**Hand-over after the visit: low-profile lifting AGV**

The customer runs its own assembly plant and moves work on steel frames that stand on pedestals. It wants tape-guided vehicles with a lifting deck that drive under a frame, lift it off and set it down elsewhere. It will need 200 a year across its sites. Its own fitters do the repairs, and downtime is charged to their budget.

**Work**
- 500 kg payload, 60 mm stroke, 45 m/min in both directions, eight hours per charge.
- The payload's centre may lie 400 mm above the deck and 80 mm off its middle.
- A full lift within 6 s.

**Site**
- Frame undersides are 560 mm above the floor. A lifted frame must clear its pedestals by 20 mm.
- Lanes are 950 mm wide between pedestals and parking bays 1,100 mm long. The vehicle must turn round within a 1.4 m circle.
- Dry indoor concrete, falls up to 1%, local dips of 8 mm.
- Magnetic floor tape and 13.56 MHz station tags are already laid.
- The charging docks give 48 V, 25 A. Their two contacts press on the vehicle's right side at mid-length, 168 and 204 mm above the floor, minus below.

**People**
- They share the lanes, so ISO 3691-4 applies. From full speed the vehicle must stop within 0.7 m of detecting someone.
- The deck must not crush fingers.
- A dead vehicle must be pushed aside by hand.

**Repairs**
- Drive wheels, battery and electrical units must be changed with the body left on.
- The workshop's lift table takes 300 kg.

**Money**
- They will pay about €25,000 each. That leaves us a works cost of €17,000, with no more than €15,000 for tooling.

**Design reasoning**

## What 500 kg asks of a vehicle 536 mm high

I allow 250 kg for the empty vehicle, so 750 kg rolls. The drawn pieces add up to nearer 275, which adds about 3% to the laden sums below. Taking 2% rolling drag (147 N), a 1% fall (74 N) and 0.5 m/s² of acceleration (375 N), it needs 596 N, or 298 N at each of two driven wheels.

The deck and its rods weigh about 65 kg, so the lift carries 565 × 9.81 = 5.5 kN. With the payload 80 mm off both ways, the worst corner takes about 2.3 kN.

The frames fix the heights. The deck's top is at 536 mm down and 596 mm up, which gives 24 mm to drive in and 36 mm under a lifted frame. With both rear castors in an 8 mm dip, 28 of the 36 are left above them; a deck 12 mm lower would leave 16, where 20 are asked.

## Choices that settle the layout

| Question | Alternative | At the brief's limits | Chosen |
|---|---|---|---|
| Steering | Steered wheel in front, fixed wheels 360 behind the middle | Front corner sweeps a 1.87 m circle; 1.4 allowed | Two driven wheels on the mid-line: 1.25 m |
| Wheel grip | Sprung drive wheels | Set for the laden 1.1 kN each, they carry 2.3 of the empty vehicle's 2.5 kN and unload the castors | Rockers that share the weight |
| Lift | Scissor with 600 mm arms, 80 mm rise when closed | 5.5 kN / tan 7.7° = 41 kN to start | Four screw jacks |
| Lift drive | A motor at each jack | Three more motors and drives to buy, repair and keep in step | One motor and line shafts |
| Shell | Pressed panels | Dies for walls this large would use up the tooling money | Laser-cut, bent and welded sheet |

The cost aim decides the last two rows.

## Grip that grows with the load

Each rocker carries a drive wheel and a front castor, and turns on a 20 mm pin 190 mm ahead of the axle. The rear castors are fixed to the frame. The pivots take 360/550 = 65% of the weight, and 170/360 = 47% of each pivot's share reaches its wheel: 1.14 kN laden, measured at the castors' swivel axes. Driving ahead, the castors trail by 38 mm and it is 1.02 kN. The 298 N then needs a friction of about 0.3, and an estimated 0.45 at the lighter wheel with the payload 80 mm back and to one side. At a friction of 0.4 that wheel would slip, so the start must be cut to about 0.4 m/s². Empty, load and need fall together.

Rubber buffers end the swing at 2.1° each way, which lets a wheel lie 10 mm above or below the line of its castors.

With the payload 80 mm off both ways, a front castor carries about 1.8 kN at rest and an estimated 2.7 kN in an emergency stop; it is rated 300 kg, or 2.9 kN. That is too close for an estimate: the load must be measured, or a heavier castor fitted. Its swivel stands 67.5 mm inboard of the middle of the rocker's 15 mm web, and its wheel can trail 38 mm further in, so it twists the arm as well as bending it. In the 46 mm high neck that is about 68 MPa of shear and 29 MPa of bending at rest.

## Drive

A 400 W servo gives 1.27 × 30 × 0.9 = 34 N m through a 30:1 wheel gearbox. On a 160 mm wheel that is 425 N against 298. 45 m/min needs 90 wheel rpm and 2,700 motor rpm, of 3,000. The gearbox's own bearings, 4 kN radial, carry the wheel.

Locked wheels at a friction of 0.4, with rolling drag, give (910 + 147)/750 = 1.4 m/s². With the payload 80 mm ahead and 400 mm above the raised deck, the rear castors stay down to about 1.9. The drive wheels then carry more and brake at an estimated 1.6; at a friction of 0.5 it would be about 2, enough to lift those castors. So each wheel motor has a friction brake that slips at 1 N m, give or take 15%, and its drive is set to brake no harder. The gearbox's losses add to it: 1.15 × 30 / 0.9 = 38 N m, or 479 N a wheel, and (958 + 147)/750 = 1.5 m/s² on any floor. That is a fifth under the 1.9, since a 1% fall takes 0.1 and the masses are estimates; it must still be tried with the worst payload raised. With half the payload it is 2.1, but the castors then stay down to about 2.4. Either brake can take the laden vehicle's 211 J alone.

## One motor, four screws

The 750 W motor drives a 3:1 reducer, a central bevel box, two end boxes and four 5:1 worm jacks with Tr20 × 4 screws. The rear box is of the opposite hand, so all four jacks rise together.

- **Force:** 2.39 × 15 × 2π/0.004 × 0.18 = 10 kN, against 5.5. Each jack is rated 10 kN.
- **Speed:** 50 rev/s × 4/15 mm = 13 mm/s, so 60 mm takes 4.5 s.
- **Holding:** the thread's lead angle is 4°. At a friction of 0.1 the friction angle is 5.7°, so the screws hold by themselves; the motor has a brake too.

The low efficiency costs little: 5.5 kN × 0.06 m / 0.18 = 1.8 kJ, or 0.5 Wh a lift.

Four 25 mm rods take side load. Each runs in one short bush and can lean as the deck bends. Hard stops lie 2 mm below and 5 mm above the stroke, and three switches mark down, up and overtravel.

## Frame

The frame is 40 × 40 × 3 tube; solid bars would spend the mass limit. Ahead of the pivot the rail overhangs 180 mm and takes about 1.65 kN at its front post: 297 N m / 4,760 mm³ = 62 MPa, against 235 yield. Fatigue at its welds and the rocker's, loaded at every lift, is still to be worked out.

## Seeing people from inside a slit

Two scanners stand at opposite corners, turned 45°, so each looks along one end and one side. A safety edge runs all round, 20 mm proud, because the slit's ends hide a wedge along each flank. A soft switch frame on the rim guards the deck's edge, and aprons close the gap under the raised deck. Nothing in the model guards the 24 mm between a rising deck and the frame yet; it needs a switch edge or a lift interlock. A safety controller reads the wheel encoders itself, so it can stop the vehicle when the main board fails.

On a 0.8 m/s² ramp after a 0.25 s reaction, stopping takes 0.19 + 0.35 = 0.54 m.

## Pieces and processes at 200 a year

| Pieces | Material | Process, and what it asks |
|---|---|---|
| Rails, cross tubes, legs, posts, deck beams | S235 tube | Sawn square, welded |
| Post caps, deck pads | S235 | Laser-cut thick, faced after welding so that the jacks stand true |
| Floor and deck plates, 6 mm; lift plate, 8 mm | S235 | Laser-cut |
| Rocker webs, 15 mm | S235 | Laser-cut; gearbox seat bored after welding |
| Shell, doors, hatch, 2 mm; aprons, 3 mm | DC01 | Laser-cut, bent, powder coated |
| Pivot pins, guide rods | Hardened shaft steel | Cut, tapped; pins ground |
| Motor mount, guide sleeves | 6061-T6 | Milled, turned |
| Sensor brackets | 5052-H32 | Laser-cut, bent |
| Charging block; stop tubes; tag carrier | Acetal | Milled; turned; laser-cut |
| Contact bars | Copper | Milled, nickel-plated |
| Screen bezel | PA12 | Printed; no mould for 200 |
| Slit windows; mat and pads | Acrylic; NBR | Laser-cut and bent hot; cut from sheet |

Motors, gearboxes, jacks, castors, drive wheels, scanners, drives, hinges and latches are bought.

## Cables

Battery, motor and drive cables run in a tray on the right, control and safety cables in one on the left. Wheel-motor cables hang free for the rockers' travel. Everything on the shell unplugs at three keyed connectors.

## Building it, and getting back in

The chassis is welded, machined and coated. Then come rear castors, rockers, floor sensors and trays, the lift plate with its gear train, electrics, deck frame, shell, battery, and last the deck plate.

For repairs the shell stays on:
- **Wheel:** with the vehicle raised, six screws are reached with an angled key through the floor opening. The wheel draws 21 mm off its flange and drops out.
- **Battery:** it slides out behind a four-screw hatch.
- **Electrics:** they sit behind fold-down doors. With the deck down, a cover in the apron comes off and bares their upper screws.

## Check against the brief

| Target | Verdict |
|---|---|
| 500 kg, 60 mm, 45 m/min | Force and speed met: 10 kN lift against 5.5, 425 N per wheel against 298, 2,700 of 3,000 rpm; front castors and weld fatigue open |
| Lift within 6 s | Met: 4.5 s plus ramps |
| Under 560 mm, 20 mm clear | Driving under met, 536 mm. Clearance to be tested laden: 36 mm on a level floor, and 36 − 8 = 28 above the rear castors with both in a dip, but 26 at the deck's rear edge, which leaves 6 for sag |
| 950 lane, 1,100 bay, 1.4 m turn | Met: 860, 1,000 and 1.25 m over the safety edges |
| Payload centre 400 up, 80 off | To be tested: the wheel brakes slip at 1.5 m/s² laden, and the rear castors stay down to about 1.9 |
| 1% fall, 8 mm dips | Drive force met, 298 of 425 N; a drive wheel follows dips of 10 mm; grip with a rear castor in a dip or the payload off centre to be tested |
| Tape, tags, docks | Dock met, bars at 168 and 204 mm; reading of tape and tags to be tested |
| Eight hours | To be tested: 110 W at the wheels, about 220 W drawn. 8 × 220 = 1,760 of 1,920 Wh leaves 160 for lifts, starts and ageing; the duty must be worked out, and the pack enlarged if it needs more |
| ISO 3691-4, 0.7 m stop, fingers | To be tested; 0.54 m worked; fingers above the rising deck open |
| Pushed when dead | To be tested; a key switch frees the brakes from a buffer battery |
| Repairs with the body on | Battery and the units behind the doors met; access to the wheel screws, scanners and floor sensors to be tested |
| 300 kg | To be tested: about 275 kg as drawn; to be weighed, and the plates lightened if it is over |
| €17,000, €15,000 tooling | Not costed; parts and hours must be priced before release; sheet without dies and a single lift motor serve it |

Trade-offs, the first and last still open:
- The flank wedges rely on the safety edge. Its stop must be measured within the 20 mm, or scanners added.
- The lowest points are shell screw heads, 16 mm above the floor.
- Grip on a wet floor has little margin.
- The edges of side walls, ledges and brows are broken by hand.
- The tape sensors have 25 mm to the steel floor plate along their long sides, but 17.5 at their ends. If they misread, the two wells on the mid-line must grow from 200 to 215 mm; the stop-mark sensor's well has no room to grow between its neighbours, so a sensor of at most 150 mm must go there.

design.py (build123d, millimetres) builds the pieces and their assembly, and ends with product, the parts list, where each made piece names the folder of its shop programs. Its other words: bodies: what moves as one, the first standing still; joins: how the copies of a body hold; joints: a tree, each at 0 in the pose drawn; stops: copies that meet at the end of a range; couples: gears, screws, belts and cables; rolls: how it runs on the floor; cables: drawn only; order: each copy with the way it comes from, and how far; show: about six seconds of the product at work; along: threaded on before the wire is fixed; carries: the load of its use; yearly: how many are made in a year; spec: the ratings, loads, sizes and flows of such a product; drives: what moves each axis; tools: tool points with their payload. Part 1 of 4:

FILE: design.py
"""Two-way tape-guided AGV with a lifting deck: 500 kg, 60 mm stroke, 45 m/min, 48 V."""

import math

from build123d import *


# Shell
LENGTH, WIDTH, CORNER_R = 960, 820, 60
SKIN, SKIN_R = 2, 2
END, SIDE = LENGTH / 2, WIDTH / 2
SKIRT_Z, LEDGE_Z, BROW_Z, RIM_Z = 30, 165, 456, 512
SLIT_Z, SLIT_H, SLIT_X = 80, 24, 240
WINDOW_GAP, WINDOW_LAP = 240, 12  # a dark strip closes the slit at the two corners that have no scanner
BAND_Y = 335  # the rolled corners meet the straight bands here
WALL_X, FACE_X, FACE_Y = 395, 432, 245
EAR_X, BROW_X, BROW_IN_X, BROW_NOTCH = 403, 472, 385, (8, 14)
BROW_FACET = math.degrees(math.atan2(BROW_X - EAR_X, SIDE - SKIN - FACE_Y))
FACET = math.degrees(math.atan2(FACE_X - WALL_X, SIDE - SKIN - FACE_Y))
HEM_L, HEM_W, RELIEF_W, RELIEF_H = 620, 30, 2, 6  # bottom flange
HEM_SCREWS = [(x, 394) for x in (-240, -80, 80, 240)]
TAB_Y, TAB_L, TAB_W = 90, 120, 34  # the bumper's bottom tabs lie between the castors' wells
EDGE_SCREWS = [(459, s * TAB_Y + y) for s in (-1, 1) for y in (-40, 40)]
FLOAT_HOLE = 10  # the shell's M6 screws float 2 each way under heavy washers
DOOR_W, HINGE_Z, DOOR_GAP = 738, 324, 1.5
DOOR_RAIL, DOOR_RAIL_WALL, DOOR_RAIL_R, DOOR_RAIL_L = 15, 1.5, 3, 768
SILL_Z, HEAD_Z = 301, RIM_Z - SKIN  # tops of the door rails
HINGE_L, HINGE_W, HINGE_T, HINGE_PIN, KNUCKLE_D, KNUCKLE_L, HINGE_SEAM = 720, 40, 1.2, 3.2, 5.6, 30, 7  # piano hinge
DOOR_Z, HINGE_Y, DOOR_SWING = HINGE_Z + HINGE_SEAM / 2, SIDE - SKIN - HINGE_T + KNUCKLE_D / 2, 166
LATCH_X, LATCH_Z, LATCH_W, LATCH_H = 220, 400, 92, 50
LATCH_HOLE_W, LATCH_HOLE_H, LATCH_PITCH, LATCH_DEEP = 80, 38, 68, 20
LATCH_PIVOT, LATCH_PIN, LOCK_X, LOCK_D = (0, 15, -4), 3, -28, 16
BOLT_W, BOLT_T, BOLT_CATCH, BOLT_THROW, BOLT_HEEL = 16, 3, 8, 10, 35
CHARGE_Z, CHARGE_W, CHARGE_H, CHARGE_R, CHARGE_RISE = 186, 88, 84, 10, 6
CHARGE_FLANGE_W, CHARGE_FLANGE_H, CHARGE_STUDS, FLANGE_T, STUD_HOLE, LUG_T = 124, 92, (106, 60), 12, 4, 1
BAR_L, BAR_W, BAR_PITCH, BAR_RISE = 58, 13, 36, 4  # the bars lie under the block's face, so that nothing flat bridges them
BAR_T, BAR_PLAY, BAR_SCREW_PITCH, BAR_THREAD = 12.5, 0.4, 36, 7
BAR_SPACER, SPACER_HOLE = (5.3, 10, 6), 10.2  # brass, between bar and cable lug
DOCK_Z = 245
PANEL_W, PANEL_H, PANEL_Z, PANEL_SCREWS = 430, 190, 315, (400, 160)
PANEL_HOLE_W, PANEL_HOLE_H = 370, 168
SCREEN_W, SCREEN_H, SCREEN_Z, SCREEN_TILT, SCREEN_RISE = 128, 102, 305, 7, 1.5
SCREEN_HOLE_W, SCREEN_HOLE_H, SCREEN_DEEP, CLIP_SEAT, CLIP_X = 120, 94, 28, 8, 50
BEZEL_W, BEZEL_H, BEZEL_STUDS = 166, 124, (150, 104)
BUTTON_Y, BUTTON_LOW_Z, BUTTON_HIGH_Z, BUTTON_DEEP = 140, 260, 350, 34
BUTTON_HOLE, SWITCH_HOLE, SENSOR_HOLE = 22.3, 16.2, 12.5  # IEC 60947-5-1 panel holes; M12 sensors
PORT_Y, PORT_Z, PORT_W, PORT_H, PORT_DROP = 295, 315, 54, 92, 26
HATCH_W, HATCH_H, HATCH_Z, HATCH_SCREWS = 460, 154, 259, (436, 100)
HATCH_HOLE_W, HATCH_HOLE_H, REAR_ROW_Z = 412, 134, 405
VENT_SLOT, VENT_GRID = (80, 5), (100, 16, 3, 5)  # the hatch's vent slots: size; pitches and counts

# Chassis
FLOOR_L, FLOOR_W, FLOOR_T, FLOOR_R = 940, 812, 6, 55
TUBE, TUBE_WALL, TUBE_R, VENT = 40, 3, 5, 5
PAD_T, CASTOR_PAD_T, CAP_T, BRACKET_T, BRACKET_R = 8, 10, 12, 3, 3
CASTOR_X, CASTOR_Y, CASTOR_H, CASTOR_D, CASTOR_W, CASTOR_TRAIL = 360, 210, 128, 100, 40, 38
CASTOR_HOLES, CASTOR_PLATE, CASTOR_PAD, CASTOR_T, CASTOR_WELL = (84, 71), (115, 100), 120, 4, 190
RISER_L, RISER_W, RISER_T = 80, 30, 20  # over the rear castors; the front ones have this room to rock
FRAME_X, RAIL_Y, RAIL_Z = 370, 230, CASTOR_H + CASTOR_PAD_T + RISER_T
RAIL_L, RAIL_TOP = 2 * FRAME_X + TUBE, RAIL_Z + TUBE
CROSS_L, CROSS_X, LEG_X, LEG_Y = 2 * RAIL_Y - TUBE, 110, -130, 90
POST_L = 118
LIFT_Z = RAIL_TOP + POST_L + CAP_T  # underside of the lift plate
STATIONS = (-FRAME_X, -CROSS_X, CROSS_X, FRAME_X)
POSTS = [(x, y) for y in (-RAIL_Y, RAIL_Y) for x in STATIONS]
RAIL_FACE = RAIL_Y + TUBE / 2
MOTOR_WELL, WHEEL_WELL, WHEEL_WELL_Y, ROCKER_WELL = 96, 180, 372, 300  # a wheel draws off its flange and drops out through its well
BATTERY_L, BATTERY_W, BATTERY_H, BATTERY_X = 440, 340, 110, -380
SLIDE_L, SLIDE_W, SLIDE_H, SLIDE_Y, SLIDE_LIP, SLIDE_TAB_W, SLIDE_TAB_H = 510, 35, 122, 172, 24, 34, 42  # battery rails
BATTERY_SCREW_Y, BATTERY_SCREW_Z = 191, RAIL_TOP + SLIDE_H / 2
RUNNER_L, RAMP_L, RAMP_DROP = 53, 28, 10  # the sill runner carries the rails' floor out to the hatch
BRIDGE_X, BRIDGE_W, BRIDGE_T, CLEAT_Y, CLEAT = -319, 22, 5, 70, (15, 30, 8)  # the pack's cleats catch the bridge when it overhangs
PLUG_Y, PLUG_Z, PLUG_D, PLUG_DEEP, DATA_Z, DATA_D = -100, (266, 234), 16, 15, 295, 12  # plus above minus
TRAY_L, TRAY_W, TRAY_Z, TRAY_BACK, TRAY_LIP, TRAY_SCREW_Z = 770, 100, 232, 40, 24, 261
RIVET_NUT_HOLE, RIVET_NUT_RIM, RIVET_NUT_HEAD, RIVET_NUT_NECK, RIVET_NUT_L = 7, 10, 1, 6, 12  # M5, flat head
TRAY_Y = RAIL_FACE + RIVET_NUT_HEAD
TIE_SLOT, TIE_GRID = (14, 5), (100, 60, 8, 2)  # for cable ties: size; pitches and counts
TAPE_X, STOP_AT, TAG_X, STEEL_GAP = 300, (-158, -155), 150, 25
TAPE_L, TAPE_W, TAPE_H, TAPE_PITCH, TAPE_SCREW_H = 165, 30, 25, 110, 18
TAPE_BRACKET_W, TAPE_BRACKET_H, TAPE_REACH, TAPE_WELL = 140, 32, 20, (TAPE_W + 2 * STEEL_GAP, 200)
SCANNER_AT, SCANNER_TURN, SCANNER_W, SCANNER_PITCH, SCANNER_SCREW_H = (430, 360), 45, 80, 40, 30
SCANNER_BRACKET, SCANNER_REACH, SCANNER_FOOT_CUT = (56, 46), -4, 10  # a short foot with cut corners keeps out of the castor's well
FOOT_L, FOOT_SCREW, FOOT_PITCH = 32, 20, 36  # the feet of all sensor brackets
TAG_W, TAG_H, TAG_PITCH, CARRIER, CARRIER_T, CARRIER_PITCH = 80, 30, 96, (100, 180), 5, 156
TAG_WELL = TAG_W + 2 * STEEL_GAP
EDGE_PROUD, EDGE_H, EDGE_SEAM, EDGE_RAIL_W, EDGE_RAIL_T, EDGE_LEAD, LEAD_HOLE = 20, 12, 1, 10, 2, (457, 0), 10
EDGE_FOOT_W, EDGE_END_FOOT, EDGE_SIDE_FOOT, EDGE_CORNER = 22, 284, 504, (446, 382)  # the rail is wider at the shell's screws, and at its own in each corner
HORN_AT = (-214, 130)

# Rockers: each carries a drive wheel and a front castor, and passes 47% of its load to the wheel
# The swing lets a wheel lie 10 above or below its two castors; the buffers end it, and the nose would only touch the floor at 3.3 degrees.
TRACK, WHEEL_D, WHEEL_W, TREAD = 640, 160, 50, 8
AXLE_Z, DRIVE_Y, DRIVE_T = WHEEL_D / 2, CASTOR_Y + CASTOR_PAD / 2, 15
PIVOT_X, PIVOT_Y, PIVOT_GAP, PIVOT_FLOAT, ROCK = 190, 277, 90, 0.5, 2.1
ROCKER_HALF, ROCKER_TAIL, ROCKER_BELLY, ROCKER_CREST, ROCKER_NECK, ROCKER_NOSE, ROCKER_ARM = 48, 60, 32, 260, 275, 410, (30, 76)  # from the axle
PIN_D, PIN_PLAY, BUSH_OD, BUSH_L, BUSH_FLANGE_D, BUSH_WALL, BOSS_D = 20, 0.05, 23, 20, 30, 1.5, 36
SHIM_RING_D, SHIM_RING_OUTER, SHIM_RING_T = PIN_D, 28, 1  # DIN 988; packed 0.5 to 1.5 thick to suit the welded gap, which holds 1 each way
BOSS_L = PIVOT_GAP - PIVOT_FLOAT - 2 * BUSH_WALL - 2 * SHIM_RING_T
CHEEK_W, CHEEK_T, OUTRIGGER_L, KEEPER_W, KEEPER_T, KEEPER_PITCH = 80, 10, 90, 26, 6, 32
PIN_L, SHAFT_CHAMFER, PIN_THREAD = PIVOT_GAP + 2 * CHEEK_T, 1, 14
BUFFER_D, BUFFER_H, BUFFER_ARM, BUFFER_LUG = 25, 13, 180, (40, 76)
BUFFER_Y, PAD_BUFFER = DRIVE_Y + DRIVE_T / 2, (PIVOT_X + BUFFER_ARM - CASTOR_X, RAIL_Y - CASTOR_Y)
NOSE_D, NOSE_L, NOSE_PCD, NOSE_PLATE, NOSE_PLATE_T = 70, 40, 90, 86, 12  # wheel gearbox; its nose holds the wheel's bearings
FLANGE_D, FLANGE_AT, FLANGE_BORE, HUB_PCD, HUB_SCREWS, HUB_THREAD = 63, 46, 31.5, 50, 6, 12  # ISO 9409-1-50-6-M6
HUB_D, HUB_DISH, HUB_SPIGOT, HUB_WEB = WHEEL_D - 2 * TREAD, 110, 3, 10
WHEEL_AT = TRACK / 2 - DRIVE_Y
DRIVE_MOTOR = dict(size=60, pilot=50, pcd=70, screw=4, shaft=14, key=5, out=30, stator=80, brake=32, encoder=23, gear=50, adapter=30)
DRIVE_RATIO, MOTOR_FLANGE_T = 30, 8

# Lift
STROKE, UNDERRUN, OVERRUN = 60, 2, 5  # the hard stops lie beyond both ends
LIFT_L, LIFT_W, LIFT_R, LIFT_NOTCH = 776, 600, 15, (58, 380)
PILOT_D, PILOT_PCD, OUTPUT_D, OUTPUT_L, OUTPUT_KEY = 60, 70, 20, 40, 6  # size 80 planetary reducer
WINDOW_X, WINDOW_Y, WINDOW = 145, 112, (140, 130)
LIFT_TOP = LIFT_Z + PAD_T
JACK_X, JACK_Y, WORM_OFFSET, JACK_TIP, JACK_TUBE, JACK_EYES, JACK_SLIDE = 300, RAIL_Y, 32, 65, 30, 60, 26
JACK_FEET = [(x, y) for x in (-46, 28) for y in (-25, 25)]
JACK_LEAD, JACK_RATIO, LIFT_RATIO = 4, 5, 3
BEVEL, BEVEL_TIP, BEVEL_FEET, BEVEL_X = 84, 72, 60, JACK_X - WORM_OFFSET
LINE_Z = LIFT_TOP + BEVEL / 2
LINE_D, LINE_GAP, KEY_W, KEY_L, KEY_DEPTH, KEY_AT, COUPLING_L = 14, 2, 5, 16, 3, 12, 48  # DIN 6885 keys
GRUB_AT, GRUB_L, HUB_GRUB_AT, LINE_CHAMFER = (-15, 15), 8, 17, 0.8
LONG_L, SHORT_L = BEVEL_X - 2 * BEVEL_TIP - 2 * LINE_GAP, JACK_Y - JACK_TIP - BEVEL_TIP - 2 * LINE_GAP
MOUNT_Y, MOUNT_W, MOUNT_H, MOUNT_T, MOUNT_R, MOUNT_PITCH, MOUNT_THREAD = 117, 130, 88, 15, 6, 104, 19
LIFT_MOTOR = dict(size=80, pilot=70, pcd=90, screw=6, shaft=19, key=6, out=35, stator=95, brake=37, encoder=23, gear=60, adapter=35)
ROD_X, ROD_D, ROD_THREAD, ROD_BUSH_OD, ROD_BUSH_L = 180, 25, 22, 28, 25
SLEEVE_D, SLEEVE_H, SLEEVE_BORE, SLEEVE_FLANGE_D, SLEEVE_PILOT_D, SLEEVE_PILOT, SLEEVE_PCD = 40, 70, 26.5, 70, 36, PAD_T, 56
WASHER_D, WASHER_T, STOP_TUBE_BORE = 38, 6, 26
ROD_Z = LIFT_Z - STROKE - OVERRUN
FLAG_T, FLAG_Y, FLAG_STEM, FLAG_L, FLAG_H, FLAG_Z = 4, -150, 25, 88, 20, LIFT_TOP + 29
SWITCH_X, SWITCH_Y, SWITCH_BRACKET_W, SWITCH_BRACKET_H, SWITCH_L = 48, -89, 62, 132, 45
SWITCH_EARLY, SWITCH_LATE, SWITCH_GAP, SWITCH_SLOT = 1, 2, 2, 4  # an edge of the flag reaches each switch; slots set the heights, nuts the gap
SWITCHES = [(-13, FLAG_Z + SWITCH_EARLY), (-13, FLAG_Z + FLAG_H + STROKE - SWITCH_EARLY), (13, FLAG_Z + FLAG_H + STROKE + SWITCH_LATE)]  # down, up, overtravel

# Deck
DECK_Z, DECK_T, MAT_T = RIM_Z + 14, 6, 4
MAT_L, MAT_W, MAT_R, CORNER_PAD = 720, 760, 180, 50
BEAM_L, BEAM_Z, BEAM_ACCESS = 740, DECK_Z - TUBE, 18
DECK_PAD_L, DECK_PAD_W, DECK_PAD_Z = 180, 84, BEAM_Z - PAD_T
DECK_SCREW_X, DECK_SINK, MAT_HOLE = (-270, -90, 90, 270), 13.5, 15
LUG_W, PLUG_SQUEEZE = 30, 0.6
DECK_SCREWS = [(x, s * (JACK_Y + TUBE / 2 + LUG_W / 2)) for x in DECK_SCREW_X for s in (-1, 1)]
HOIST_X, HOIST_T, HOIST_HOLE = 180, 15, 32  # four M12 lifting points
HOISTS = [(x, s * (JACK_Y + TUBE / 2 + LUG_W / 2)) for x in (-HOIST_X, HOIST_X) for s in (-1, 1)]
APRON_X, APRON_Y, APRON_H, APRON_T = 379, 381, 84, 3
APRON_NOTCH_L, APRON_NOTCH_H = 728, 34  # bares the electrics' upper screws when the deck is down
COVER_L, COVER_H, COVER_SCREWS = 736, 82, [(x, 44) for x in (-330, -110, 110, 330)]  # from the apron's lower edge
STRIP_W, STRIP_T, STRIP_INSET, STRIP_R = 14, 10, 3, 20  # the soft switch edge under the deck's edge, with its tape

# Electrics
PLATE_Y, PLATE_L, PLATE_H, PLATE_T, PLATE_R, PLATE_FOOT = 304, 736, 134, 4, 5, 37
PLATE_SCREW_X, PLATE_SCREW_Y, PLATE_NOTCH = (-340, -90, 90, 340), 279, (92, 90)
GEAR_Z, GEAR_H, EAR_T = LIFT_TOP + 72, 60, 3  # all switchgear sits on one line, with an ear above and below
EAR_PITCH = GEAR_H + 16
FUSE_X, ISOLATOR_X, LOGIC_FUSE_X, CONTACTOR_X, PRECHARGE_X, BUS_X, DIODE_X, CHARGE_X, DRIVER_X = -350, -301, -259, -221, -173, -121, -67, -17, (70, 186, 302)
CONVERTER_X, RESERVE_X, RELAY_X, SAFETY_X, RADIO_X = -331, -268, -222, -124, 330
JACKET, JACKET_DEEP, JACKET_PITCH, JACKET_FIRST = 10, 8, 13, 14  # the keyed sockets in each unit's underside
CASES = {  # width, depth, sockets
    "Main fuse": (30, 36, ["battery"]),
    "Isolator": (56, 42, ["logic", "precharge", "charge"]),
    "Logic fuse": (16, 36, ["in", "out"]),
    "Contactor": (48, 40, ["coil"]),
    "Precharge unit": (36, 44, ["in", "out", "coil"]),
    "Distribution block": (56, 46, ["battery", "drive 1", "drive 2", "drive 3", "converter", "charge", "coil", "precharge"]),
    "Charge diode": (40, 40, ["out"]),
    "Charge contactor": (48, 40, ["in", "coil"]),
    "Servo drive": (110, 46, ["supply", "motor", "encoder", "safety", "can in", "can out"]),
    "Converter": (70, 36, ["plus", "minus", "reserve", "safety", "board", "remote"]),
    "Release battery": (46, 56, ["out", "charge"]),
    "Brake relay": (36, 56, ["brake 1", "reserve", "brake 2", "brake 3", "safety", "key"]),
    "Safety controller": (150, 56, ["supply", "shell", "scanner 2", "edge 2", "relay", "contactor", "precharge", "drive 1", "drive 2", "drive 3", "board",
                                    "encoder 3", "panel", "scanner 1", "edge 1", "overtravel", "encoder 1", "encoder 2"]),
    "Radio": (60, 30, ["board", "antenna"]),
}
HARNESS_X, HARNESS_Y, HARNESS_W, HARNESS_BASE, HARNESS_HOOD, HARNESS_TONGUE = 309, 110, 30, 26, 36, (20, 46, 12)  # where panel and shell unplug
BOARD_X, BOARD_L, BOARD_W, BOARD_T, BOARD_R, STANDOFF = 168, 220, 100, 1.6, 3, 10
BOARD_HOLES = [(x, y) for x in (-105, 0, 105) for y in (-26, 45)]
SOCKET_Y, SOCKET_PITCH, SOCKET_GAP = -42, 2.5, 11
SOCKETS = {"supply": 2, "drives": 5, "floor": 6, "radio": 4, "panel": 10, "lift": 7, "dock": 3, "safety": 9}  # poles: no two alike, so no plug fits a wrong socket

RUNNING, PRESS, LEAD_IN = 0.06, 0.04, 0.5  # play in a bush, its grip in an H7 seat, and the chamfer of a bore
EDGE_BREAK, SKIN_BREAK = 0.5, 0.3  # cut edges that a hand meets: on the deck and floor plates, and on sheet
CLEAR = {3: 3.4, 4: 4.5, 5: 5.5, 6: 6.6, 8: 9, 10: 11, 12: 13.5}
PITCH = {3: 0.5, 4: 0.7, 5: 0.8, 6: 1, 8: 1.25, 10: 1.5, 12: 1.75}
WASHER, HEAVY_WASHER = {4: (4.3, 9, 0.8), 5: (5.3, 10, 1)}, (6.4, 17, 3)  # bore, outside, thickness
CLINCH = {5: (6.4, 8.7, 2), 6: (8.7, 11, 4)}  # hole, body, height
LOW = (Align.CENTER, Align.CENTER, Align.MIN)
HIGH = (Align.CENTER, Align.CENTER, Align.MAX)
UP, DOWN, FORE, AFT, LEFT, RIGHT = (0, 0, 1), (0, 0, -1), (1, 0, 0), (-1, 0, 0), (0, 1, 0), (0, -1, 0)


def grid(dx, dy):
    return [(x * dx / 2, y * dy / 2) for x in (-1, 1) for y in (-1, 1)]


def ring(pcd, count=4, start=45):
    turns = [math.radians(start + 360 * k / count) for k in range(count)]
    return [(pcd / 2 * math.cos(a), pcd / 2 * math.sin(a)) for a in turns]


def facing(origin, z, x=None):
    return Location(Plane(origin, x_dir=x, z_dir=z))


def contour(steps):
    """(diameter, z) corners of a turned piece; a third number chamfers that corner."""
    points = []
    for k, (d, z, *cut) in enumerate(steps):
        if not cut:
            points.append((d, z))
            continue
        for other in (steps[k - 1], steps[(k + 1) % len(steps)]):
            run = math.hypot((other[0] - d) / 2, other[1] - z)
            points.append((d + (other[0] - d) * cut[0] / run, z + (other[1] - z) * cut[0] / run))
    return points


def half_section(steps):
    with BuildSketch(Plane.XZ) as half:
        with BuildLine():
            Polyline([(d / 2, z) for d, z in contour(steps)], close=True)
        make_face()
    return half.sketch


def folded(plane, points, t, r):
    """Section of a sheet whose one face runs through the points, with the metal on its left; r is the inner radius."""
    line = [Vector(p) for p in points]
    ways = [(b - a).normalized() for a, b in zip(line, line[1:])]
    normals = [Vector(-w.Y, w.X) for w in ways]
    mitres = [normals[0], *((a + b) / (1 + a.dot(b)) for a, b in zip(normals, normals[1:])), normals[-1]]
    back = [p + m * t for p, m in zip(line, mitres)]
    with BuildSketch(plane) as sheet:
        with BuildLine():
            Polyline(line + back[::-1], close=True)
        make_face()
        for k in range(1, len(line) - 1):
            outer, inner = (line[k], back[k]) if ways[k - 1].cross(ways[k]).Z > 0 else (back[k], line[k])
            fillet(sheet.vertices().sort_by_distance(inner)[0], r)
            fillet(sheet.vertices().sort_by_distance(outer)[0], r + t)
    return sheet.sketch


def mouths(builder, d):
    return builder.edges().filter_by(GeomType.CIRCLE).filter_by(lambda edge: abs(edge.radius - d / 2) < 0.01)


def drill_depth(m, depth):
    return depth + 3 * PITCH[m]


def tapped(m, depth):
    """A blind thread, going down from z = 0."""
    core, deep = m - PITCH[m], drill_depth(m, depth)
    with BuildPart() as hole:
        revolve(half_section([(0, 0), (m, 0), (m, -depth), (core, -depth), (core, -deep), (0, -deep - 0.3 * core)]), Axis.Z)
    return hole.part


def faceted(x_side, x_face, y_side):
    return [(x_side, -y_side), (x_face, -FACE_Y), (x_face, FACE_Y), (x_side, y_side)]


def open_edges(face):
    """A face's outline and its cut-outs, without the holes that screws and fittings fill."""
    return [wire for wire in face.wires() if wire.length > math.pi * (BUTTON_HOLE + 1)]


def broken(blank, size, ends=(0, -1)):
    """The blank with the edges of its lowest (0) and highest (-1) face chamfered."""
    with BuildPart() as piece:
        add(blank)
        faces = piece.faces().filter_by(Plane.XY).sort_by(Axis.Z)
        chamfer([edge for k in ends for wire in open_edges(faces[k]) for edge in wire.edges()], size)
    return piece.part


# Shell: welded from 2 mm sheet, seams dressed, then coated. The free edges of walls, ledges and brows are broken by hand as the seams are dressed.


def side_wall(charging):
    """Outer face on y = 0, inside toward +y, lower edge on z = 0."""
    ledge, brow, rim = LEDGE_Z - SKIN - SKIRT_Z, BROW_Z - SKIRT_Z, RIM_Z - SKIRT_Z
    back, jamb, sill, bend = SIDE - BAND_Y, DOOR_W / 2 + DOOR_GAP, DOOR_Z - HINGE_SEAM - SKIRT_Z, SKIN + SKIN_R
    with BuildPart() as wall:
        extrude(folded(Plane.XY, [(-END, back), (-END, 0), (END, 0), (END, back)], SKIN, CORNER_R - SKIN), rim, dir=UP)
        with BuildSketch(Plane.XZ):
            Polygon((0, bend), (HEM_L / 2, bend), (HEM_L / 2, 0), (END + 1, 0), (END + 1, ledge), (WALL_X, ledge), (WALL_X, brow),
                    (EAR_X, brow), (EAR_X, rim), (jamb, rim), (jamb, sill), (0, sill), align=None)
            with Locations((END, SLIT_Z + SLIT_H / 2 - SKIRT_Z)):
                SlotOverall(2 * (END - SLIT_X), SLIT_H, mode=Mode.SUBTRACT)
            with Locations((HEM_L / 2 + RELIEF_W / 2, 0)):
                SlotOverall(2 * RELIEF_H, RELIEF_W, rotation=90, mode=Mode.SUBTRACT)  # bend relief
            mirror(about=Plane.YZ)
            if charging:
                with Locations((0, CHARGE_Z - SKIRT_Z)):
                    RectangleRounded(CHARGE_W + 1, CHARGE_H + 1, CHARGE_R + 0.5, mode=Mode.SUBTRACT)
                    with Locations(grid(*CHARGE_STUDS)):
                        Circle(STUD_HOLE / 2, mode=Mode.SUBTRACT)
                with Locations((0, DOCK_Z - SKIRT_Z)):
                    Circle(SENSOR_HOLE / 2, mode=Mode.SUBTRACT)
        extrude(amount=back + 1, both=True, mode=Mode.INTERSECT)
        extrude(folded(Plane.YZ, [(0, 2 * RELIEF_H), (0, 0), (HEM_W, 0)], SKIN, SKIN_R), HEM_L / 2, both=True)
        with Locations([(x, SIDE - y) for x, y in HEM_SCREWS]):
            Cylinder(CLINCH[6][0] / 2, SKIN, align=LOW, mode=Mode.SUBTRACT)
    return wall.part


def dressed_wall(charging):
    """Broken on both faces along the slits, the door's opening and the upper body's ends."""
    slit, ledge, sill = SLIT_Z + SLIT_H / 2 - SKIRT_Z, LEDGE_Z - SKIRT_Z, DOOR_Z - HINGE_SEAM - SKIRT_Z

    def is_free(edge):
        middle = edge @ 0.5
        return abs(middle.Z - slit) < SLIT_H / 2 + 1 or middle.Z > (ledge if abs(middle.X) > DOOR_W / 2 else sill - 1)

    with BuildPart() as wall:
        add(side_wall(charging))
        chamfer(wall.edges().filter_by(lambda edge: edge.length > SKIN + 0.1).filter_by(is_free), SKIN_BREAK)
    return wall.part


def make_right_wall():
    return dressed_wall(charging=True)


def make_left_wall():
    return dressed_wall(charging=False)


def make_bumper():
    """Outer face on x = 0, lower edge on z = 0."""
    with BuildPart() as bumper:
        with BuildSketch(Plane.YZ):
            Rectangle(2 * BAND_Y, SLIT_Z - SKIRT_Z, align=(Align.CENTER, Align.MIN))
            with Locations((-TAB_Y, 0), (TAB_Y, 0)):
                Rectangle(TAB_L, 2 * (SKIN + SKIN_R), mode=Mode.SUBTRACT)
                with GridLocations(TAB_L + RELIEF_W, 0, 2, 1):
                    SlotOverall(2 * RELIEF_H, RELIEF_W, rotation=90, mode=Mode.SUBTRACT)  # bend relief
        extrude(amount=-SKIN)
        for y in (-TAB_Y, TAB_Y):
            extrude(folded(Plane.XZ.offset(y), [(-TAB_W, 0), (0, 0), (0, 2 * RELIEF_H)], SKIN, SKIN_R), TAB_L / 2, both=True)
        with Locations([(x - END, y) for x, y in EDGE_SCREWS]):
            Cylinder(CLINCH[6][0] / 2, SKIN, align=LOW, mode=Mode.SUBTRACT)
    return bumper.part


def make_nose_band():
    with BuildPart() as band:
        with BuildSketch():
            Rectangle(2 * BAND_Y, LEDGE_Z - SKIN - SLIT_Z - SLIT_H, align=(Align.CENTER, Align.MIN))
        extrude(amount=-SKIN)
    return band.part


def make_slit_window():
    """Dark blanking strip, bent round the inside of one corner, whose outer faces meet at the origin."""
    run = [(SLIT_X - WINDOW_LAP - END, SKIN), (-SKIN, SKIN), (-SKIN, SIDE - WINDOW_GAP / 2)]
    with BuildPart() as window:
        extrude(folded(Plane.XY, run, SKIN, CORNER_R - 2 * SKIN), SLIT_H / 2 + WINDOW_LAP, both=True)
    return window.part


def ledge_blank():
    with BuildPart() as ledge:
        with BuildSketch() as plan:
            Rectangle(END - WALL_X, WIDTH, align=(Align.MIN, Align.CENTER))
            fillet(plan.vertices().group_by(Axis.X)[-1], CORNER_R)
            Polygon(*faceted(0, FACE_X - 2 * SKIN - WALL_X, SIDE - 20), align=None, mode=Mode.SUBTRACT)  # inside the end wall
        extrude(amount=-SKIN)
    return ledge.part


def make_ledge():
    return broken(ledge_blank(), SKIN_BREAK, ends=[-1])


def wall_plane(z, y=0):
    """On the outside of an end wall, whose middle face lies on x = 0 and lower edge on z = 0."""
    if abs(y) <= FACE_Y:
        return Plane((0, y, z - LEDGE_Z), x_dir=LEFT, z_dir=FORE)
    turn = math.radians(math.copysign(FACET, y))
    return Plane((-(abs(y) - FACE_Y) * abs(math.tan(turn)), y, z - LEDGE_Z), x_dir=(-math.sin(turn), math.cos(turn), 0), z_dir=(math.cos(turn), math.sin(turn), 0))


def end_wall(z, window, screws, buttons):
    with BuildPart() as wall:
        extrude(folded(Plane.XY, faceted(WALL_X - FACE_X, 0, SIDE - SKIN), SKIN, SKIN_R), BROW_Z - LEDGE_Z, dir=UP)
        with BuildSketch(wall_plane(z)):
            RectangleRounded(*window, 5)
            with Locations(grid(*screws)):
                Circle(CLINCH[5][0] / 2)
        extrude(amount=-SKIN, mode=Mode.SUBTRACT)
        with BuildSketch(*[wall_plane(*place) for place in buttons]):
            Circle(BUTTON_HOLE / 2)
        extrude(amount=2 * SKIN, both=True, mode=Mode.SUBTRACT)
    return wall.part


def make_front_wall():
    return end_wall(PANEL_Z, (PANEL_HOLE_W, PANEL_HOLE_H), PANEL_SCREWS, [(PORT_Z - PORT_DROP, -PORT_Y)])


def make_rear_wall():
    return end_wall(HATCH_Z, (HATCH_HOLE_W, HATCH_HOLE_H), HATCH_SCREWS, [(REAR_ROW_Z, y) for y in (-BUTTON_Y, 0, BUTTON_Y)])


def brow_blank():
    with BuildPart() as brow:
        extrude(folded(Plane.XY, faceted(EAR_X - BROW_X, 0, SIDE - SKIN), SKIN, SKIN_R), RIM_Z - BROW_Z, dir=UP)
    return brow.part


def make_brow():
    return broken(brow_blank(), SKIN_BREAK)


def make_brow_plate():
    """Closes the brow above and below; its nose lies on x = 0."""
    slant = math.radians(BROW_FACET)
    tip = EAR_X - BROW_X + SKIN - SKIN / math.cos(slant)
    nose = FACE_Y - SKIN * math.tan(slant / 2)
    root, side = BROW_IN_X - BROW_X + SKIN, SIDE - SKIN
    with BuildPart() as plate:
        with BuildSketch() as plan:
            Polygon((root, -side), (tip, -side), (0, -nose), (0, nose), (tip, side), (root, side), align=None)
            fillet(plan.vertices().group_by(Axis.X)[-1], 4 * SKIN_R)
            with Locations((root, -side), (root, side)):
                RectangleRounded(2 * BROW_NOTCH[0], 2 * BROW_NOTCH[1], 3, mode=Mode.SUBTRACT)  # cable ways
        extrude(amount=SKIN)
    return plate.part


def box_tube(length, size=TUBE, wall=TUBE_WALL, r=TUBE_R):
    """Along x, about its middle."""
    with BuildPart() as tube:
        with BuildSketch(Plane.YZ):
            RectangleRounded(size, size, r)
            RectangleRounded(size - 2 * wall, size - 2 * wall, r - wall, mode=Mode.SUBTRACT)
        extrude(amount=length / 2, both=True)
    return tube.part


def make_door_rail():
    return box_tube(DOOR_RAIL_L, DOOR_RAIL, DOOR_RAIL_WALL, DOOR_RAIL_R)


def make_door():
    with BuildPart() as door:
        with BuildSketch():
            RectangleRounded(DOOR_W, RIM_Z - DOOR_Z, 2, align=(Align.CENTER, Align.MIN))
            with Locations((0, LATCH_Z - DOOR_Z)), GridLocations(2 * LATCH_X, 0, 2, 1):
                RectangleRounded(LATCH_HOLE_W + 0.4, LATCH_HOLE_H + 0.4, 3, mode=Mode.SUBTRACT)
        extrude(amount=-SKIN)
    return door.part


def make_control_panel():
    with BuildPart() as panel:
        with BuildSketch():
            RectangleRounded(PANEL_W, PANEL_H, 6)
            with Locations(grid(*PANEL_SCREWS)):
                Circle(CLEAR[5] / 2, mode=Mode.SUBTRACT)
            with Locations((0, SCREEN_Z - PANEL_Z)):
                RectangleRounded(SCREEN_W + 4, SCREEN_H + 4, 3, mode=Mode.SUBTRACT)
                with Locations(grid(*BEZEL_STUDS)):
                    Circle(STUD_HOLE / 2, mode=Mode.SUBTRACT)
            with Locations((-BUTTON_Y, BUTTON_HIGH_Z - PANEL_Z), (BUTTON_Y, BUTTON_HIGH_Z - PANEL_Z), (BUTTON_Y, BUTTON_LOW_Z - PANEL_Z)):
                Circle(BUTTON_HOLE / 2, mode=Mode.SUBTRACT)
            with Locations((-BUTTON_Y, BUTTON_LOW_Z - PANEL_Z)):
                Circle(SWITCH_HOLE / 2, mode=Mode.SUBTRACT)
        extrude(amount=-SKIN)
    return panel.part


def make_battery_hatch():
    with BuildPart() as hatch:
        with BuildSketch():
            RectangleRounded(HATCH_W, HATCH_H, 6)
            with Locations(grid(*HATCH_SCREWS)):
                Circle(CLEAR[5] / 2, mode=Mode.SUBTRACT)
            with GridLocations(*VENT_GRID):
                SlotOverall(*VENT_SLOT, mode=Mode.SUBTRACT)
        extrude(amount=-SKIN)
    return hatch.part


SCREEN_SEAT = Pos(0, 0, SCREEN_RISE) * Rot(-SCREEN_TILT, 0, 0)


def make_screen_bezel():
    """Leans the screen back; z = 0 is the panel's face."""
    with BuildPart() as bezel:
        with BuildSketch(Plane.XY.offset(-SKIN)):
            RectangleRounded(BEZEL_W, BEZEL_H, 6)
            with Locations(grid(*BEZEL_STUDS)):
                Circle(CLEAR[4] / 2 + 0.15, mode=Mode.SUBTRACT)
        extrude(amount=-FLANGE_T)
        with BuildSketch(Plane.XY.offset(-SKIN)):
            RectangleRounded(SCREEN_W + 3, SCREEN_H + 3, 3)
        extrude(amount=FLANGE_T)
        with Locations(SCREEN_SEAT):
            Box(SCREEN_W + 6, SCREEN_H + 8, 2 * FLANGE_T, align=LOW, mode=Mode.SUBTRACT)
            Box(SCREEN_HOLE_W, SCREEN_HOLE_H, 4 * FLANGE_T, mode=Mode.SUBTRACT)
        with Locations(SCREEN_SEAT * Pos(0, 0, -CLIP_SEAT)):
            Box(SCREEN_HOLE_W + 20, 24, FLANGE_T, align=HIGH, mode=Mode.SUBTRACT)  # seats for the screen's clips
    return bezel.part


LUG_SCREWS = [(-BAR_SCREW_PITCH / 2, s * BAR_PITCH / 2) for s in (-1, 1)]  # the rear screw of each bar takes its cable, the other holds it
BAR_SCREWS = [(-x, y) for x, y in LUG_SCREWS]
LUG_AT = BAR_RISE - BAR_T - BAR_SPACER[2]


def make_charging_block():
    """z = 0 is the wall's outer face."""
    with BuildPart() as block:
        with BuildSketch(Plane.XY.offset(-SKIN)):
            RectangleRounded(CHARGE_FLANGE_W, CHARGE_FLANGE_H, 6)
        extrude(amount=-FLANGE_T)
        with BuildSketch(Plane.XY.offset(-SKIN)):
            RectangleRounded(CHARGE_W, CHARGE_H, CHARGE_R)
        extrude(amount=SKIN + CHARGE_RISE)
        with BuildSketch(Plane.XY.offset(BAR_RISE - BAR_T)), GridLocations(0, BAR_PITCH, 1, 2):
            SlotOverall(BAR_L + BAR_PLAY, BAR_W + BAR_PLAY)
        extrude(amount=BAR_T + CHARGE_RISE - BAR_RISE, mode=Mode.SUBTRACT)
        with Locations(grid(*CHARGE_STUDS)):
            Hole(CLEAR[4] / 2)
        with Locations(LUG_SCREWS):
            Hole(SPACER_HOLE / 2)
        with Locations(BAR_SCREWS):
            Hole(CLEAR[5] / 2)
    return block.part


def make_contact_bar():
    """z = 0 is its back."""
    with BuildPart() as bar:
        with BuildSketch():
            SlotOverall(BAR_L, BAR_W)
        extrude(amount=-BAR_T)
        with GridLocations(BAR_SCREW_PITCH, 0, 2, 1):
            add(tapped(5, BAR_THREAD), mode=Mode.SUBTRACT)
    return bar.part


# Chassis: one weldment

TURNS = [Rot(0, 0, 0), Rot(0, 0, 180)]  # front and rear, or left and right
SIDES = (1, -1)  # left and right
TAPES = [*(turn * Pos(TAPE_X, 0, SKIRT_Z) for turn in TURNS), Pos(*STOP_AT, SKIRT_Z) * Rot(0, 0, -90)]  # the third reads stop marks beside the tape
SCANNERS = [turn * Pos(*SCANNER_AT, SKIRT_Z) * Rot(0, 0, SCANNER_TURN) for turn in TURNS]  # each looks out of its corner, along an end and a side as far as the slit lets it
SENSOR_BRACKETS = [*(at * Pos(-TAPE_W / 2, 0, 0) for at in TAPES), *(at * Pos(-SCANNER_W / 2, 0, 0) for at in SCANNERS)]
FOOT_HOLES = [(-FOOT_SCREW, y) for y in (-FOOT_PITCH / 2, FOOT_PITCH / 2)]
BRACKET_TAPS = [tuple((at * Pos(x - reach, y)).position)[:2] for at, reach in zip(SENSOR_BRACKETS, 3 * [TAPE_REACH] + 2 * [SCANNER_REACH]) for x, y in FOOT_HOLES]
CARRIER_TAPS = [(TAG_X, s * CARRIER_PITCH / 2) for s in SIDES]
CORNER_TAPS = grid(2 * EDGE_CORNER[0], 2 * EDGE_CORNER[1])
FLOOR_TAPS = BRACKET_TAPS + CARRIER_TAPS + CORNER_TAPS
CASTORS = grid(2 * CASTOR_X, 2 * CASTOR_Y)
LEGS = grid(2 * FRAME_X, 2 * LEG_Y) + [(LEG_X, s * RAIL_Y) for s in SIDES]


def floor_blank():
    """z = 0 is its top."""
    inner = PIVOT_Y - PIVOT_GAP / 2
    with BuildPart() as plate:
        with BuildSketch() as plan:
            RectangleRounded(FLOOR_L, FLOOR_W, FLOOR_R)
            Rectangle(MOTOR_WELL, TRACK, mode=Mode.SUBTRACT)
            with GridLocations(0, inner + WHEEL_WELL_Y, 1, 2):
                Rectangle(WHEEL_WELL, WHEEL_WELL_Y - inner, mode=Mode.SUBTRACT)
            with GridLocations(0, 2 * PIVOT_Y, 1, 2):
                Rectangle(ROCKER_WELL, PIVOT_GAP, align=(Align.MIN, Align.CENTER), mode=Mode.SUBTRACT)
            with Locations(CASTORS):
                Circle(CASTOR_WELL / 2, mode=Mode.SUBTRACT)
            fillet([v for v in plan.vertices() if abs(v.X) <= ROCKER_WELL and abs(v.Y) >= inner], 5)
            with Locations([Pos(0, 0, -SKIRT_Z) * at for at in TAPES]):
                RectangleRounded(*TAPE_WELL, 5, mode=Mode.SUBTRACT)
            with Locations((TAG_X, 0)):
                RectangleRounded(TAG_WELL, TAG_WELL, 5, mode=Mode.SUBTRACT)
            with Locations([(s * EDGE_LEAD[0], EDGE_LEAD[1]) for s in (-1, 1)]):
                Circle(LEAD_HOLE / 2, mode=Mode.SUBTRACT)
            with Locations(HORN_AT):
                Circle(BUTTON_HOLE / 2, mode=Mode.SUBTRACT)
            with Locations([(s * x, s * y) for s in (-1, 1) for x, y in HEM_SCREWS + EDGE_SCREWS]):
                Circle(FLOAT_HOLE / 2, mode=Mode.SUBTRACT)
        extrude(amount=-FLOOR_T)
        with Locations(FLOOR_TAPS):
            Hole(5 / 2)
    return plate.part


def make_floor_plate():
    with BuildPart() as plate:
        add(broken(floor_blank(), EDGE_BREAK))
        chamfer(mouths(plate, 5).group_by(Axis.Z)[0], EDGE_BREAK)
    return plate.part


def vented_tube(length):
    with BuildPart() as tube:
        add(box_tube(length))
        Cylinder(VENT / 2, TUBE, align=HIGH, mode=Mode.SUBTRACT)
    return tube.part


def make_rail():
    return box_tube(RAIL_L)


def make_cross_tube():
    return vented_tube(CROSS_L)


def make_leg():
    return vented_tube(RAIL_Z - SKIRT_Z)


def make_outrigger():
    return box_tube(OUTRIGGER_L)


POST_HOLE = TRAY_SCREW_Z - RAIL_TOP - POST_L / 2


def make_post():
    with BuildPart() as post:
        add(box_tube(POST_L))
        with Locations((POST_HOLE, 0, 0)):
            Cylinder(RIVET_NUT_HOLE / 2, TUBE, align=LOW, mode=Mode.SUBTRACT)  # for the cable tray's rivet nut
    return post.part


def make_post_cap():
    """All eight are faced and tapped in one setting after welding."""
    with BuildPart() as cap:
        with BuildSketch():
            RectangleRounded(TUBE - 2, TUBE - 2, TUBE_R)
        extrude(amount=CAP_T)
        Hole(12 / 2)
    return cap.part


def make_castor_pad():
    """Turned over, it suits the other side."""
    with BuildPart() as pad:
        with BuildSketch():
            RectangleRounded(CASTOR_PAD, CASTOR_PAD, 8)
        extrude(amount=CASTOR_PAD_T / 2, both=True)
        with Locations(grid(*CASTOR_HOLES)):
            Hole(8 / 2)
        with Locations(PAD_BUFFER):
            Hole(6 / 2)
    return pad.part


def make_castor_riser():
    with BuildPart() as riser:
        Box(RISER_L, RISER_W, RISER_T)
    return riser.part


def make_pivot_cheek():
    """Stands between the floor plate and the frame; its origin is the pin's middle. Each pair is reamed in line after welding."""
    foot, head = SKIRT_Z - AXLE_Z, RAIL_Z - AXLE_Z
    with BuildPart() as cheek:
        with BuildSketch() as side:
            Polygon((-CHEEK_W / 2, foot), (CHEEK_W / 2, foot), (CHEEK_W / 2, 0), (TUBE / 2, head), (-TUBE / 2, head), (-CHEEK_W / 2, 0), align=None)
            fillet(side.vertices(), 3)
        extrude(amount=CHEEK_T / 2, both=True)
        Hole(PIN_D / 2)  # H7
        chamfer(mouths(cheek, PIN_D), LEAD_IN)
        with Locations((0, KEEPER_PITCH)):
            Hole(8 / 2)
    return cheek.part


def make_buffer_lug():
    """Under a side rail; its origin is the buffer's seat."""
    with BuildPart() as lug:
        with BuildSketch(), Locations((0, BUFFER_D / 2 + 2)):
            RectangleRounded(*BUFFER_LUG, 5, align=(Align.CENTER, Align.MAX))
        extrude(amount=CHEEK_T)
        Hole(6 / 2)
    return lug.part


def make_battery_rail():
    """A channel, whose lip holds the battery down; its web's face lies on y = 0, and a tab at each end lets one piece serve both sides."""
    half, t = SLIDE_L / 2, BRACKET_T
    with BuildPart() as rail:
        extrude(folded(Plane.YZ, [(t - SLIDE_W, 0), (t, 0), (t, SLIDE_H), (t - SLIDE_LIP, SLIDE_H)], t, BRACKET_R), half - 3 * t, both=True)
        tabs = [(-half, SLIDE_TAB_W), (-half, 0), (half, 0), (half, SLIDE_TAB_W)]
        extrude(folded(Plane.XY.offset(SLIDE_H / 2), tabs, t, BRACKET_R), SLIDE_TAB_H / 2, both=True)
        with Locations(facing((0, BATTERY_SCREW_Y - SLIDE_Y, SLIDE_H / 2), FORE)):
            Cylinder(CLINCH[6][0] / 2, SLIDE_L, mode=Mode.SUBTRACT)
    return rail.part


def make_sill_runner():
    """Flush with the rails' floor, which it meets at x = 0; its ramp dips under the hatch's sill."""
    with BuildPart() as runner:
        extrude(folded(Plane.XZ, [(-RUNNER_L, -RAMP_DROP), (RAMP_L - RUNNER_L, 0), (0, 0)], BRACKET_T, BRACKET_R), SLIDE_Y, both=True)
    return runner.part


def make_battery_bridge():
    """Lies across the rails' lips. A pack that is carried level passes under it; one that hangs out of the hatch is caught."""
    with BuildPart() as bridge:
        with BuildSketch():
            RectangleRounded(BRIDGE_W, 2 * SLIDE_Y - 2 * BRACKET_R, 3)
        extrude(amount=BRIDGE_T)
    return bridge.part


def make_tag_carrier():
    """Spans the tag reader's well."""
    with BuildPart() as carrier:
        with BuildSketch():
            RectangleRounded(*CARRIER, 8)
            for pitch in (TAG_PITCH, CARRIER_PITCH):
                with GridLocations(0, pitch, 1, 2):
                    Circle(CLEAR[5] / 2, mode=Mode.SUBTRACT)
        extrude(amount=CARRIER_T)
    return carrier.part


def make_cable_tray():
    with BuildPart() as tray:
        extrude(folded(Plane.YZ, [(0, TRAY_BACK), (0, 0), (TRAY_W, 0), (TRAY_W, TRAY_LIP)], SKIN, SKIN_R), TRAY_L / 2, both=True)
        with Locations([facing((x, 0, TRAY_SCREW_Z - TRAY_Z), LEFT) for x, y in POSTS[:4]]):
            Cylinder(CLEAR[5] / 2, 4 * SKIN, mode=Mode.SUBTRACT)
        with BuildSketch(), Locations((0, TRAY_W / 2)), GridLocations(*TIE_GRID):
            SlotOverall(*TIE_SLOT)
        extrude(amount=SKIN, mode=Mode.SUBTRACT)
    return tray.part


def sensor_bracket(width, height, holes, d, slot=0, reach=0):
    """An angle whose upright face lies on x = 0, with its foot toward -x."""
    with BuildPart() as bracket:
        extrude(folded(Plane.XZ, [(-FOOT_L - reach, 0), (0, 0), (0, height)], BRACKET_T, BRACKET_R), width / 2, both=True)
        with Locations((-reach, 0)), Locations(FOOT_HOLES):
            Hole(CLEAR[5] / 2)
        with BuildSketch(Plane.YZ), Locations(holes):
            SlotOverall(d + slot, d, rotation=90) if slot else Circle(d / 2)
        extrude(amount=-BRACKET_T, mode=Mode.SUBTRACT)
    return bracket.part


TAPE_HOLES = [(s * TAPE_PITCH / 2, TAPE_SCREW_H) for s in (-1, 1)]
SCANNER_HOLES = [(s * SCANNER_PITCH / 2, SCANNER_SCREW_H) for s in (-1, 1)]


def make_tape_bracket():
    return sensor_bracket(TAPE_BRACKET_W, TAPE_BRACKET_H, TAPE_HOLES, CLEAR[4], slot=4, reach=TAPE_REACH)


def make_scanner_bracket():
    with BuildPart() as bracket:
        add(sensor_bracket(*SCANNER_BRACKET, SCANNER_HOLES, CLEAR[4], slot=4, reach=SCANNER_REACH))
        chamfer(bracket.edges().filter_by(Axis.Z).group_by(Axis.X)[0], SCANNER_FOOT_CUT)
    return bracket.part


def make_switch_bracket():
    return sensor_bracket(SWITCH_BRACKET_W, SWITCH_BRACKET_H, [(y, z - LIFT_TOP) for y, z in SWITCHES], SENSOR_HOLE, slot=SWITCH_SLOT)


# Rocker


def make_drive_plate():
    """The rocker's web, about the axle: x runs forward and y up. Its arm rises over the castor's sweep."""
    half, (low, high) = ROCKER_HALF, ROCKER_ARM
    with BuildPart() as plate:
        with BuildSketch() as side:
            Polygon((-ROCKER_TAIL, -half), (ROCKER_TAIL, -half), (PIVOT_X + BOSS_D, -ROCKER_BELLY), (ROCKER_NECK, low), (ROCKER_NOSE, low), (ROCKER_NOSE, high),
                    (ROCKER_CREST, high), (PIVOT_X + TUBE / 2, half), (-ROCKER_TAIL, half), align=None)
            fillet(side.vertices(), 8)
        extrude(amount=DRIVE_T / 2, both=True)
        Hole(NOSE_D / 2)  # H7: centres the gearbox
        chamfer(mouths(plate, NOSE_D), LEAD_IN)
        with Locations(ring(NOSE_PCD)):
            Hole(CLEAR[6] / 2)
        with Locations((PIVOT_X, 0)):
            Hole(BOSS_D / 2 + 0.2)
    return plate.part


BOSS = [(BUSH_OD, -BOSS_L / 2, LEAD_IN), (BOSS_D, -BOSS_L / 2, LEAD_IN), (BOSS_D, BOSS_L / 2, LEAD_IN), (BUSH_OD, BOSS_L / 2, LEAD_IN)]


def make_pivot_boss():
    """Welded through the web, then reamed H7 for both bushes."""
    with BuildPart() as boss:
        revolve(half_section(BOSS), Axis.Z)
    return boss.part


def make_pin_keeper():
    """Screwed to the pin's end and to the outer cheek."""
    with BuildPart() as keeper:
        with BuildSketch(), Locations((0, KEEPER_PITCH / 2)):
            SlotCenterToCenter(KEEPER_PITCH, KEEPER_W, rotation=90)
            with GridLocations(0, KEEPER_PITCH, 1, 2):
                Circle(CLEAR[8] / 2, mode=Mode.SUBTRACT)
        extrude(amount=KEEPER_T)
    return keeper.part


def ground_shaft(d, length, m, thread):
    with BuildPart() as shaft:
        revolve(half_section([(0, 0), (d, 0, SHAFT_CHAMFER), (d, length, SHAFT_CHAMFER), (0, length)]), Axis.Z)
        with Locations(facing((0, 0, length), UP), facing((0, 0, 0), DOWN)):
            add(tapped(m, thread), mode=Mode.SUBTRACT)
    return shaft.part


def make_pivot_pin():
    return ground_shaft(PIN_D - PIN_PLAY, PIN_L, 8, PIN_THREAD)

def sleeve(bore, outside, length, lead=0.3):
    with BuildPart() as tube:
        revolve(half_section([(bore, 0), (outside, 0, lead), (outside, length, lead), (bore, length)]), Axis.Z)
    return tube.part


# Lift

JACKS = [turn * Pos(JACK_X, y, LIFT_TOP) for turn in TURNS for y in (-JACK_Y, JACK_Y)]
RODS = grid(2 * ROD_X, 2 * JACK_Y)
LIFT_BOLTS = ([tuple((at * Pos(x, y)).position)[:2] for at in JACKS for x, y in JACK_FEET]
              + [(x + dx, dy) for x in (-BEVEL_X, 0, BEVEL_X) for dx, dy in grid(BEVEL_FEET, BEVEL_FEET)])
MOUNT_BOLTS = [(s * MOUNT_PITCH / 2, MOUNT_Y - MOUNT_T / 2) for s in (-1, 1)]
SLEEVE_TAPS = [(x + dx, y + dy) for x, y in RODS for dx, dy in ring(SLEEVE_PCD)]
PLATE_TAPS = [(x, y) for y in (-PLATE_SCREW_Y, PLATE_SCREW_Y) for x in PLATE_SCREW_X]
SWITCH_TAPS = [(SWITCH_X + x, SWITCH_Y + y) for x, y in FOOT_HOLES]
HARNESSES = [(HARNESS_X, HARNESS_Y), (-HARNESS_X, HARNESS_Y), (-HARNESS_X, -HARNESS_Y)]  # control panel, shell, charging contacts
HARNESS_TAPS = [(x, y + s * EAR_PITCH / 2) for x, y in HARNESSES for s in (-1, 1)]


def make_lift_plate():
    with BuildPart() as plate:
        with BuildSketch() as plan:
            Rectangle(LIFT_L, LIFT_W)
            with GridLocations(LIFT_L - LIFT_NOTCH[0], 0, 2, 1):
                Rectangle(*LIFT_NOTCH, mode=Mode.SUBTRACT)
            with GridLocations(2 * WINDOW_X, 2 * WINDOW_Y, 2, 2):
                Rectangle(*WINDOW, mode=Mode.SUBTRACT)
            fillet(plan.vertices(), LIFT_R)
            with GridLocations(2 * JACK_X, 2 * JACK_Y + JACK_SLIDE, 2, 2):
                SlotCenterToCenter(JACK_SLIDE, JACK_TUBE + 1, rotation=90, mode=Mode.SUBTRACT)  # each jack slides in along its slot, into its coupling
        extrude(amount=PAD_T)
        with Locations(RODS):
            Hole(SLEEVE_PILOT_D / 2 + 0.25)
        with Locations(POSTS):
            Hole(CLEAR[12] / 2)
        with Locations(LIFT_BOLTS + MOUNT_BOLTS):
            Hole(CLEAR[8] / 2)
        with Locations(SLEEVE_TAPS + PLATE_TAPS):
            Hole(6 / 2)
        with Locations(SWITCH_TAPS):
            Hole(5 / 2)
        with Locations(HARNESS_TAPS):
            Hole(4 / 2)
    return plate.part


def make_motor_mount():
    with BuildPart() as mount:
        with BuildSketch() as face:
            with Locations((0, -BEVEL / 2)):
                Rectangle(MOUNT_W, MOUNT_H, align=(Align.CENTER, Align.MIN))
            fillet(face.vertices().group_by(Axis.Y)[-1], MOUNT_R)
        extrude(amount=MOUNT_T)
        Hole(PILOT_D / 2)  # H7
        chamfer(mouths(mount, PILOT_D), LEAD_IN)
        with Locations(ring(PILOT_PCD)):
            Hole(CLEAR[6] / 2)
        with Locations([facing((x, -BEVEL / 2, MOUNT_T / 2), RIGHT) for x, y in MOUNT_BOLTS]):
            add(tapped(8, MOUNT_THREAD), mode=Mode.SUBTRACT)
    return mount.part


def key_plane(z):
    """The floor of a keyway, on the +x side of a line shaft."""
    return Plane((LINE_D / 2 - KEY_DEPTH, 0, z), x_dir=UP, z_dir=FORE)


def line_shaft(length):
    with BuildPart() as shaft:
        revolve(half_section([(0, 0), (LINE_D, 0, LINE_CHAMFER), (LINE_D, length, LINE_CHAMFER), (0, length)]), Axis.Z)
        with BuildSketch(key_plane(KEY_AT), key_plane(length - KEY_AT)):
            SlotOverall(KEY_L, KEY_W)
        extrude(amount=KEY_W, mode=Mode.SUBTRACT)
    return shaft.part


def make_long_shaft():
    return line_shaft(LONG_L)


def make_short_shaft():
    return line_shaft(SHORT_L)


BUSH_SEAT = SLEEVE_H - ROD_BUSH_L - 1
SLEEVE = [(SLEEVE_BORE, -SLEEVE_PILOT, 0.5), (SLEEVE_PILOT_D, -SLEEVE_PILOT, 0.5), (SLEEVE_PILOT_D, 0), (SLEEVE_FLANGE_D, 0, 0.5),
          (SLEEVE_FLANGE_D, PAD_T, 0.5), (SLEEVE_D, PAD_T), (SLEEVE_D, SLEEVE_H, 0.5), (ROD_BUSH_OD, SLEEVE_H, 0.5), (ROD_BUSH_OD, BUSH_SEAT), (SLEEVE_BORE, BUSH_SEAT)]


def make_guide_sleeve():
    """One short bush takes the side load and lets its rod lean as the deck bends; the jacks keep the deck level."""
    with BuildPart() as guide:
        revolve(half_section(SLEEVE), Axis.Z)
        with Locations(ring(SLEEVE_PCD)):
            Hole(CLEAR[6] / 2)
    return guide.part


def make_guide_rod():
    return ground_shaft(ROD_D, DECK_PAD_Z - ROD_Z, 10, ROD_THREAD)


def make_stop_washer():
    with BuildPart() as washer:
        Cylinder(WASHER_D / 2, WASHER_T, align=HIGH)
        Hole(CLEAR[10] / 2)
    return washer.part


STOP_TUBE_L = DECK_PAD_Z - UNDERRUN - LIFT_TOP - SLEEVE_H
STOP_TUBE = [(STOP_TUBE_BORE, 0, 0.5), (SLEEVE_D, 0, 0.5), (SLEEVE_D, STOP_TUBE_L, 0.5), (STOP_TUBE_BORE, STOP_TUBE_L, 0.5)]
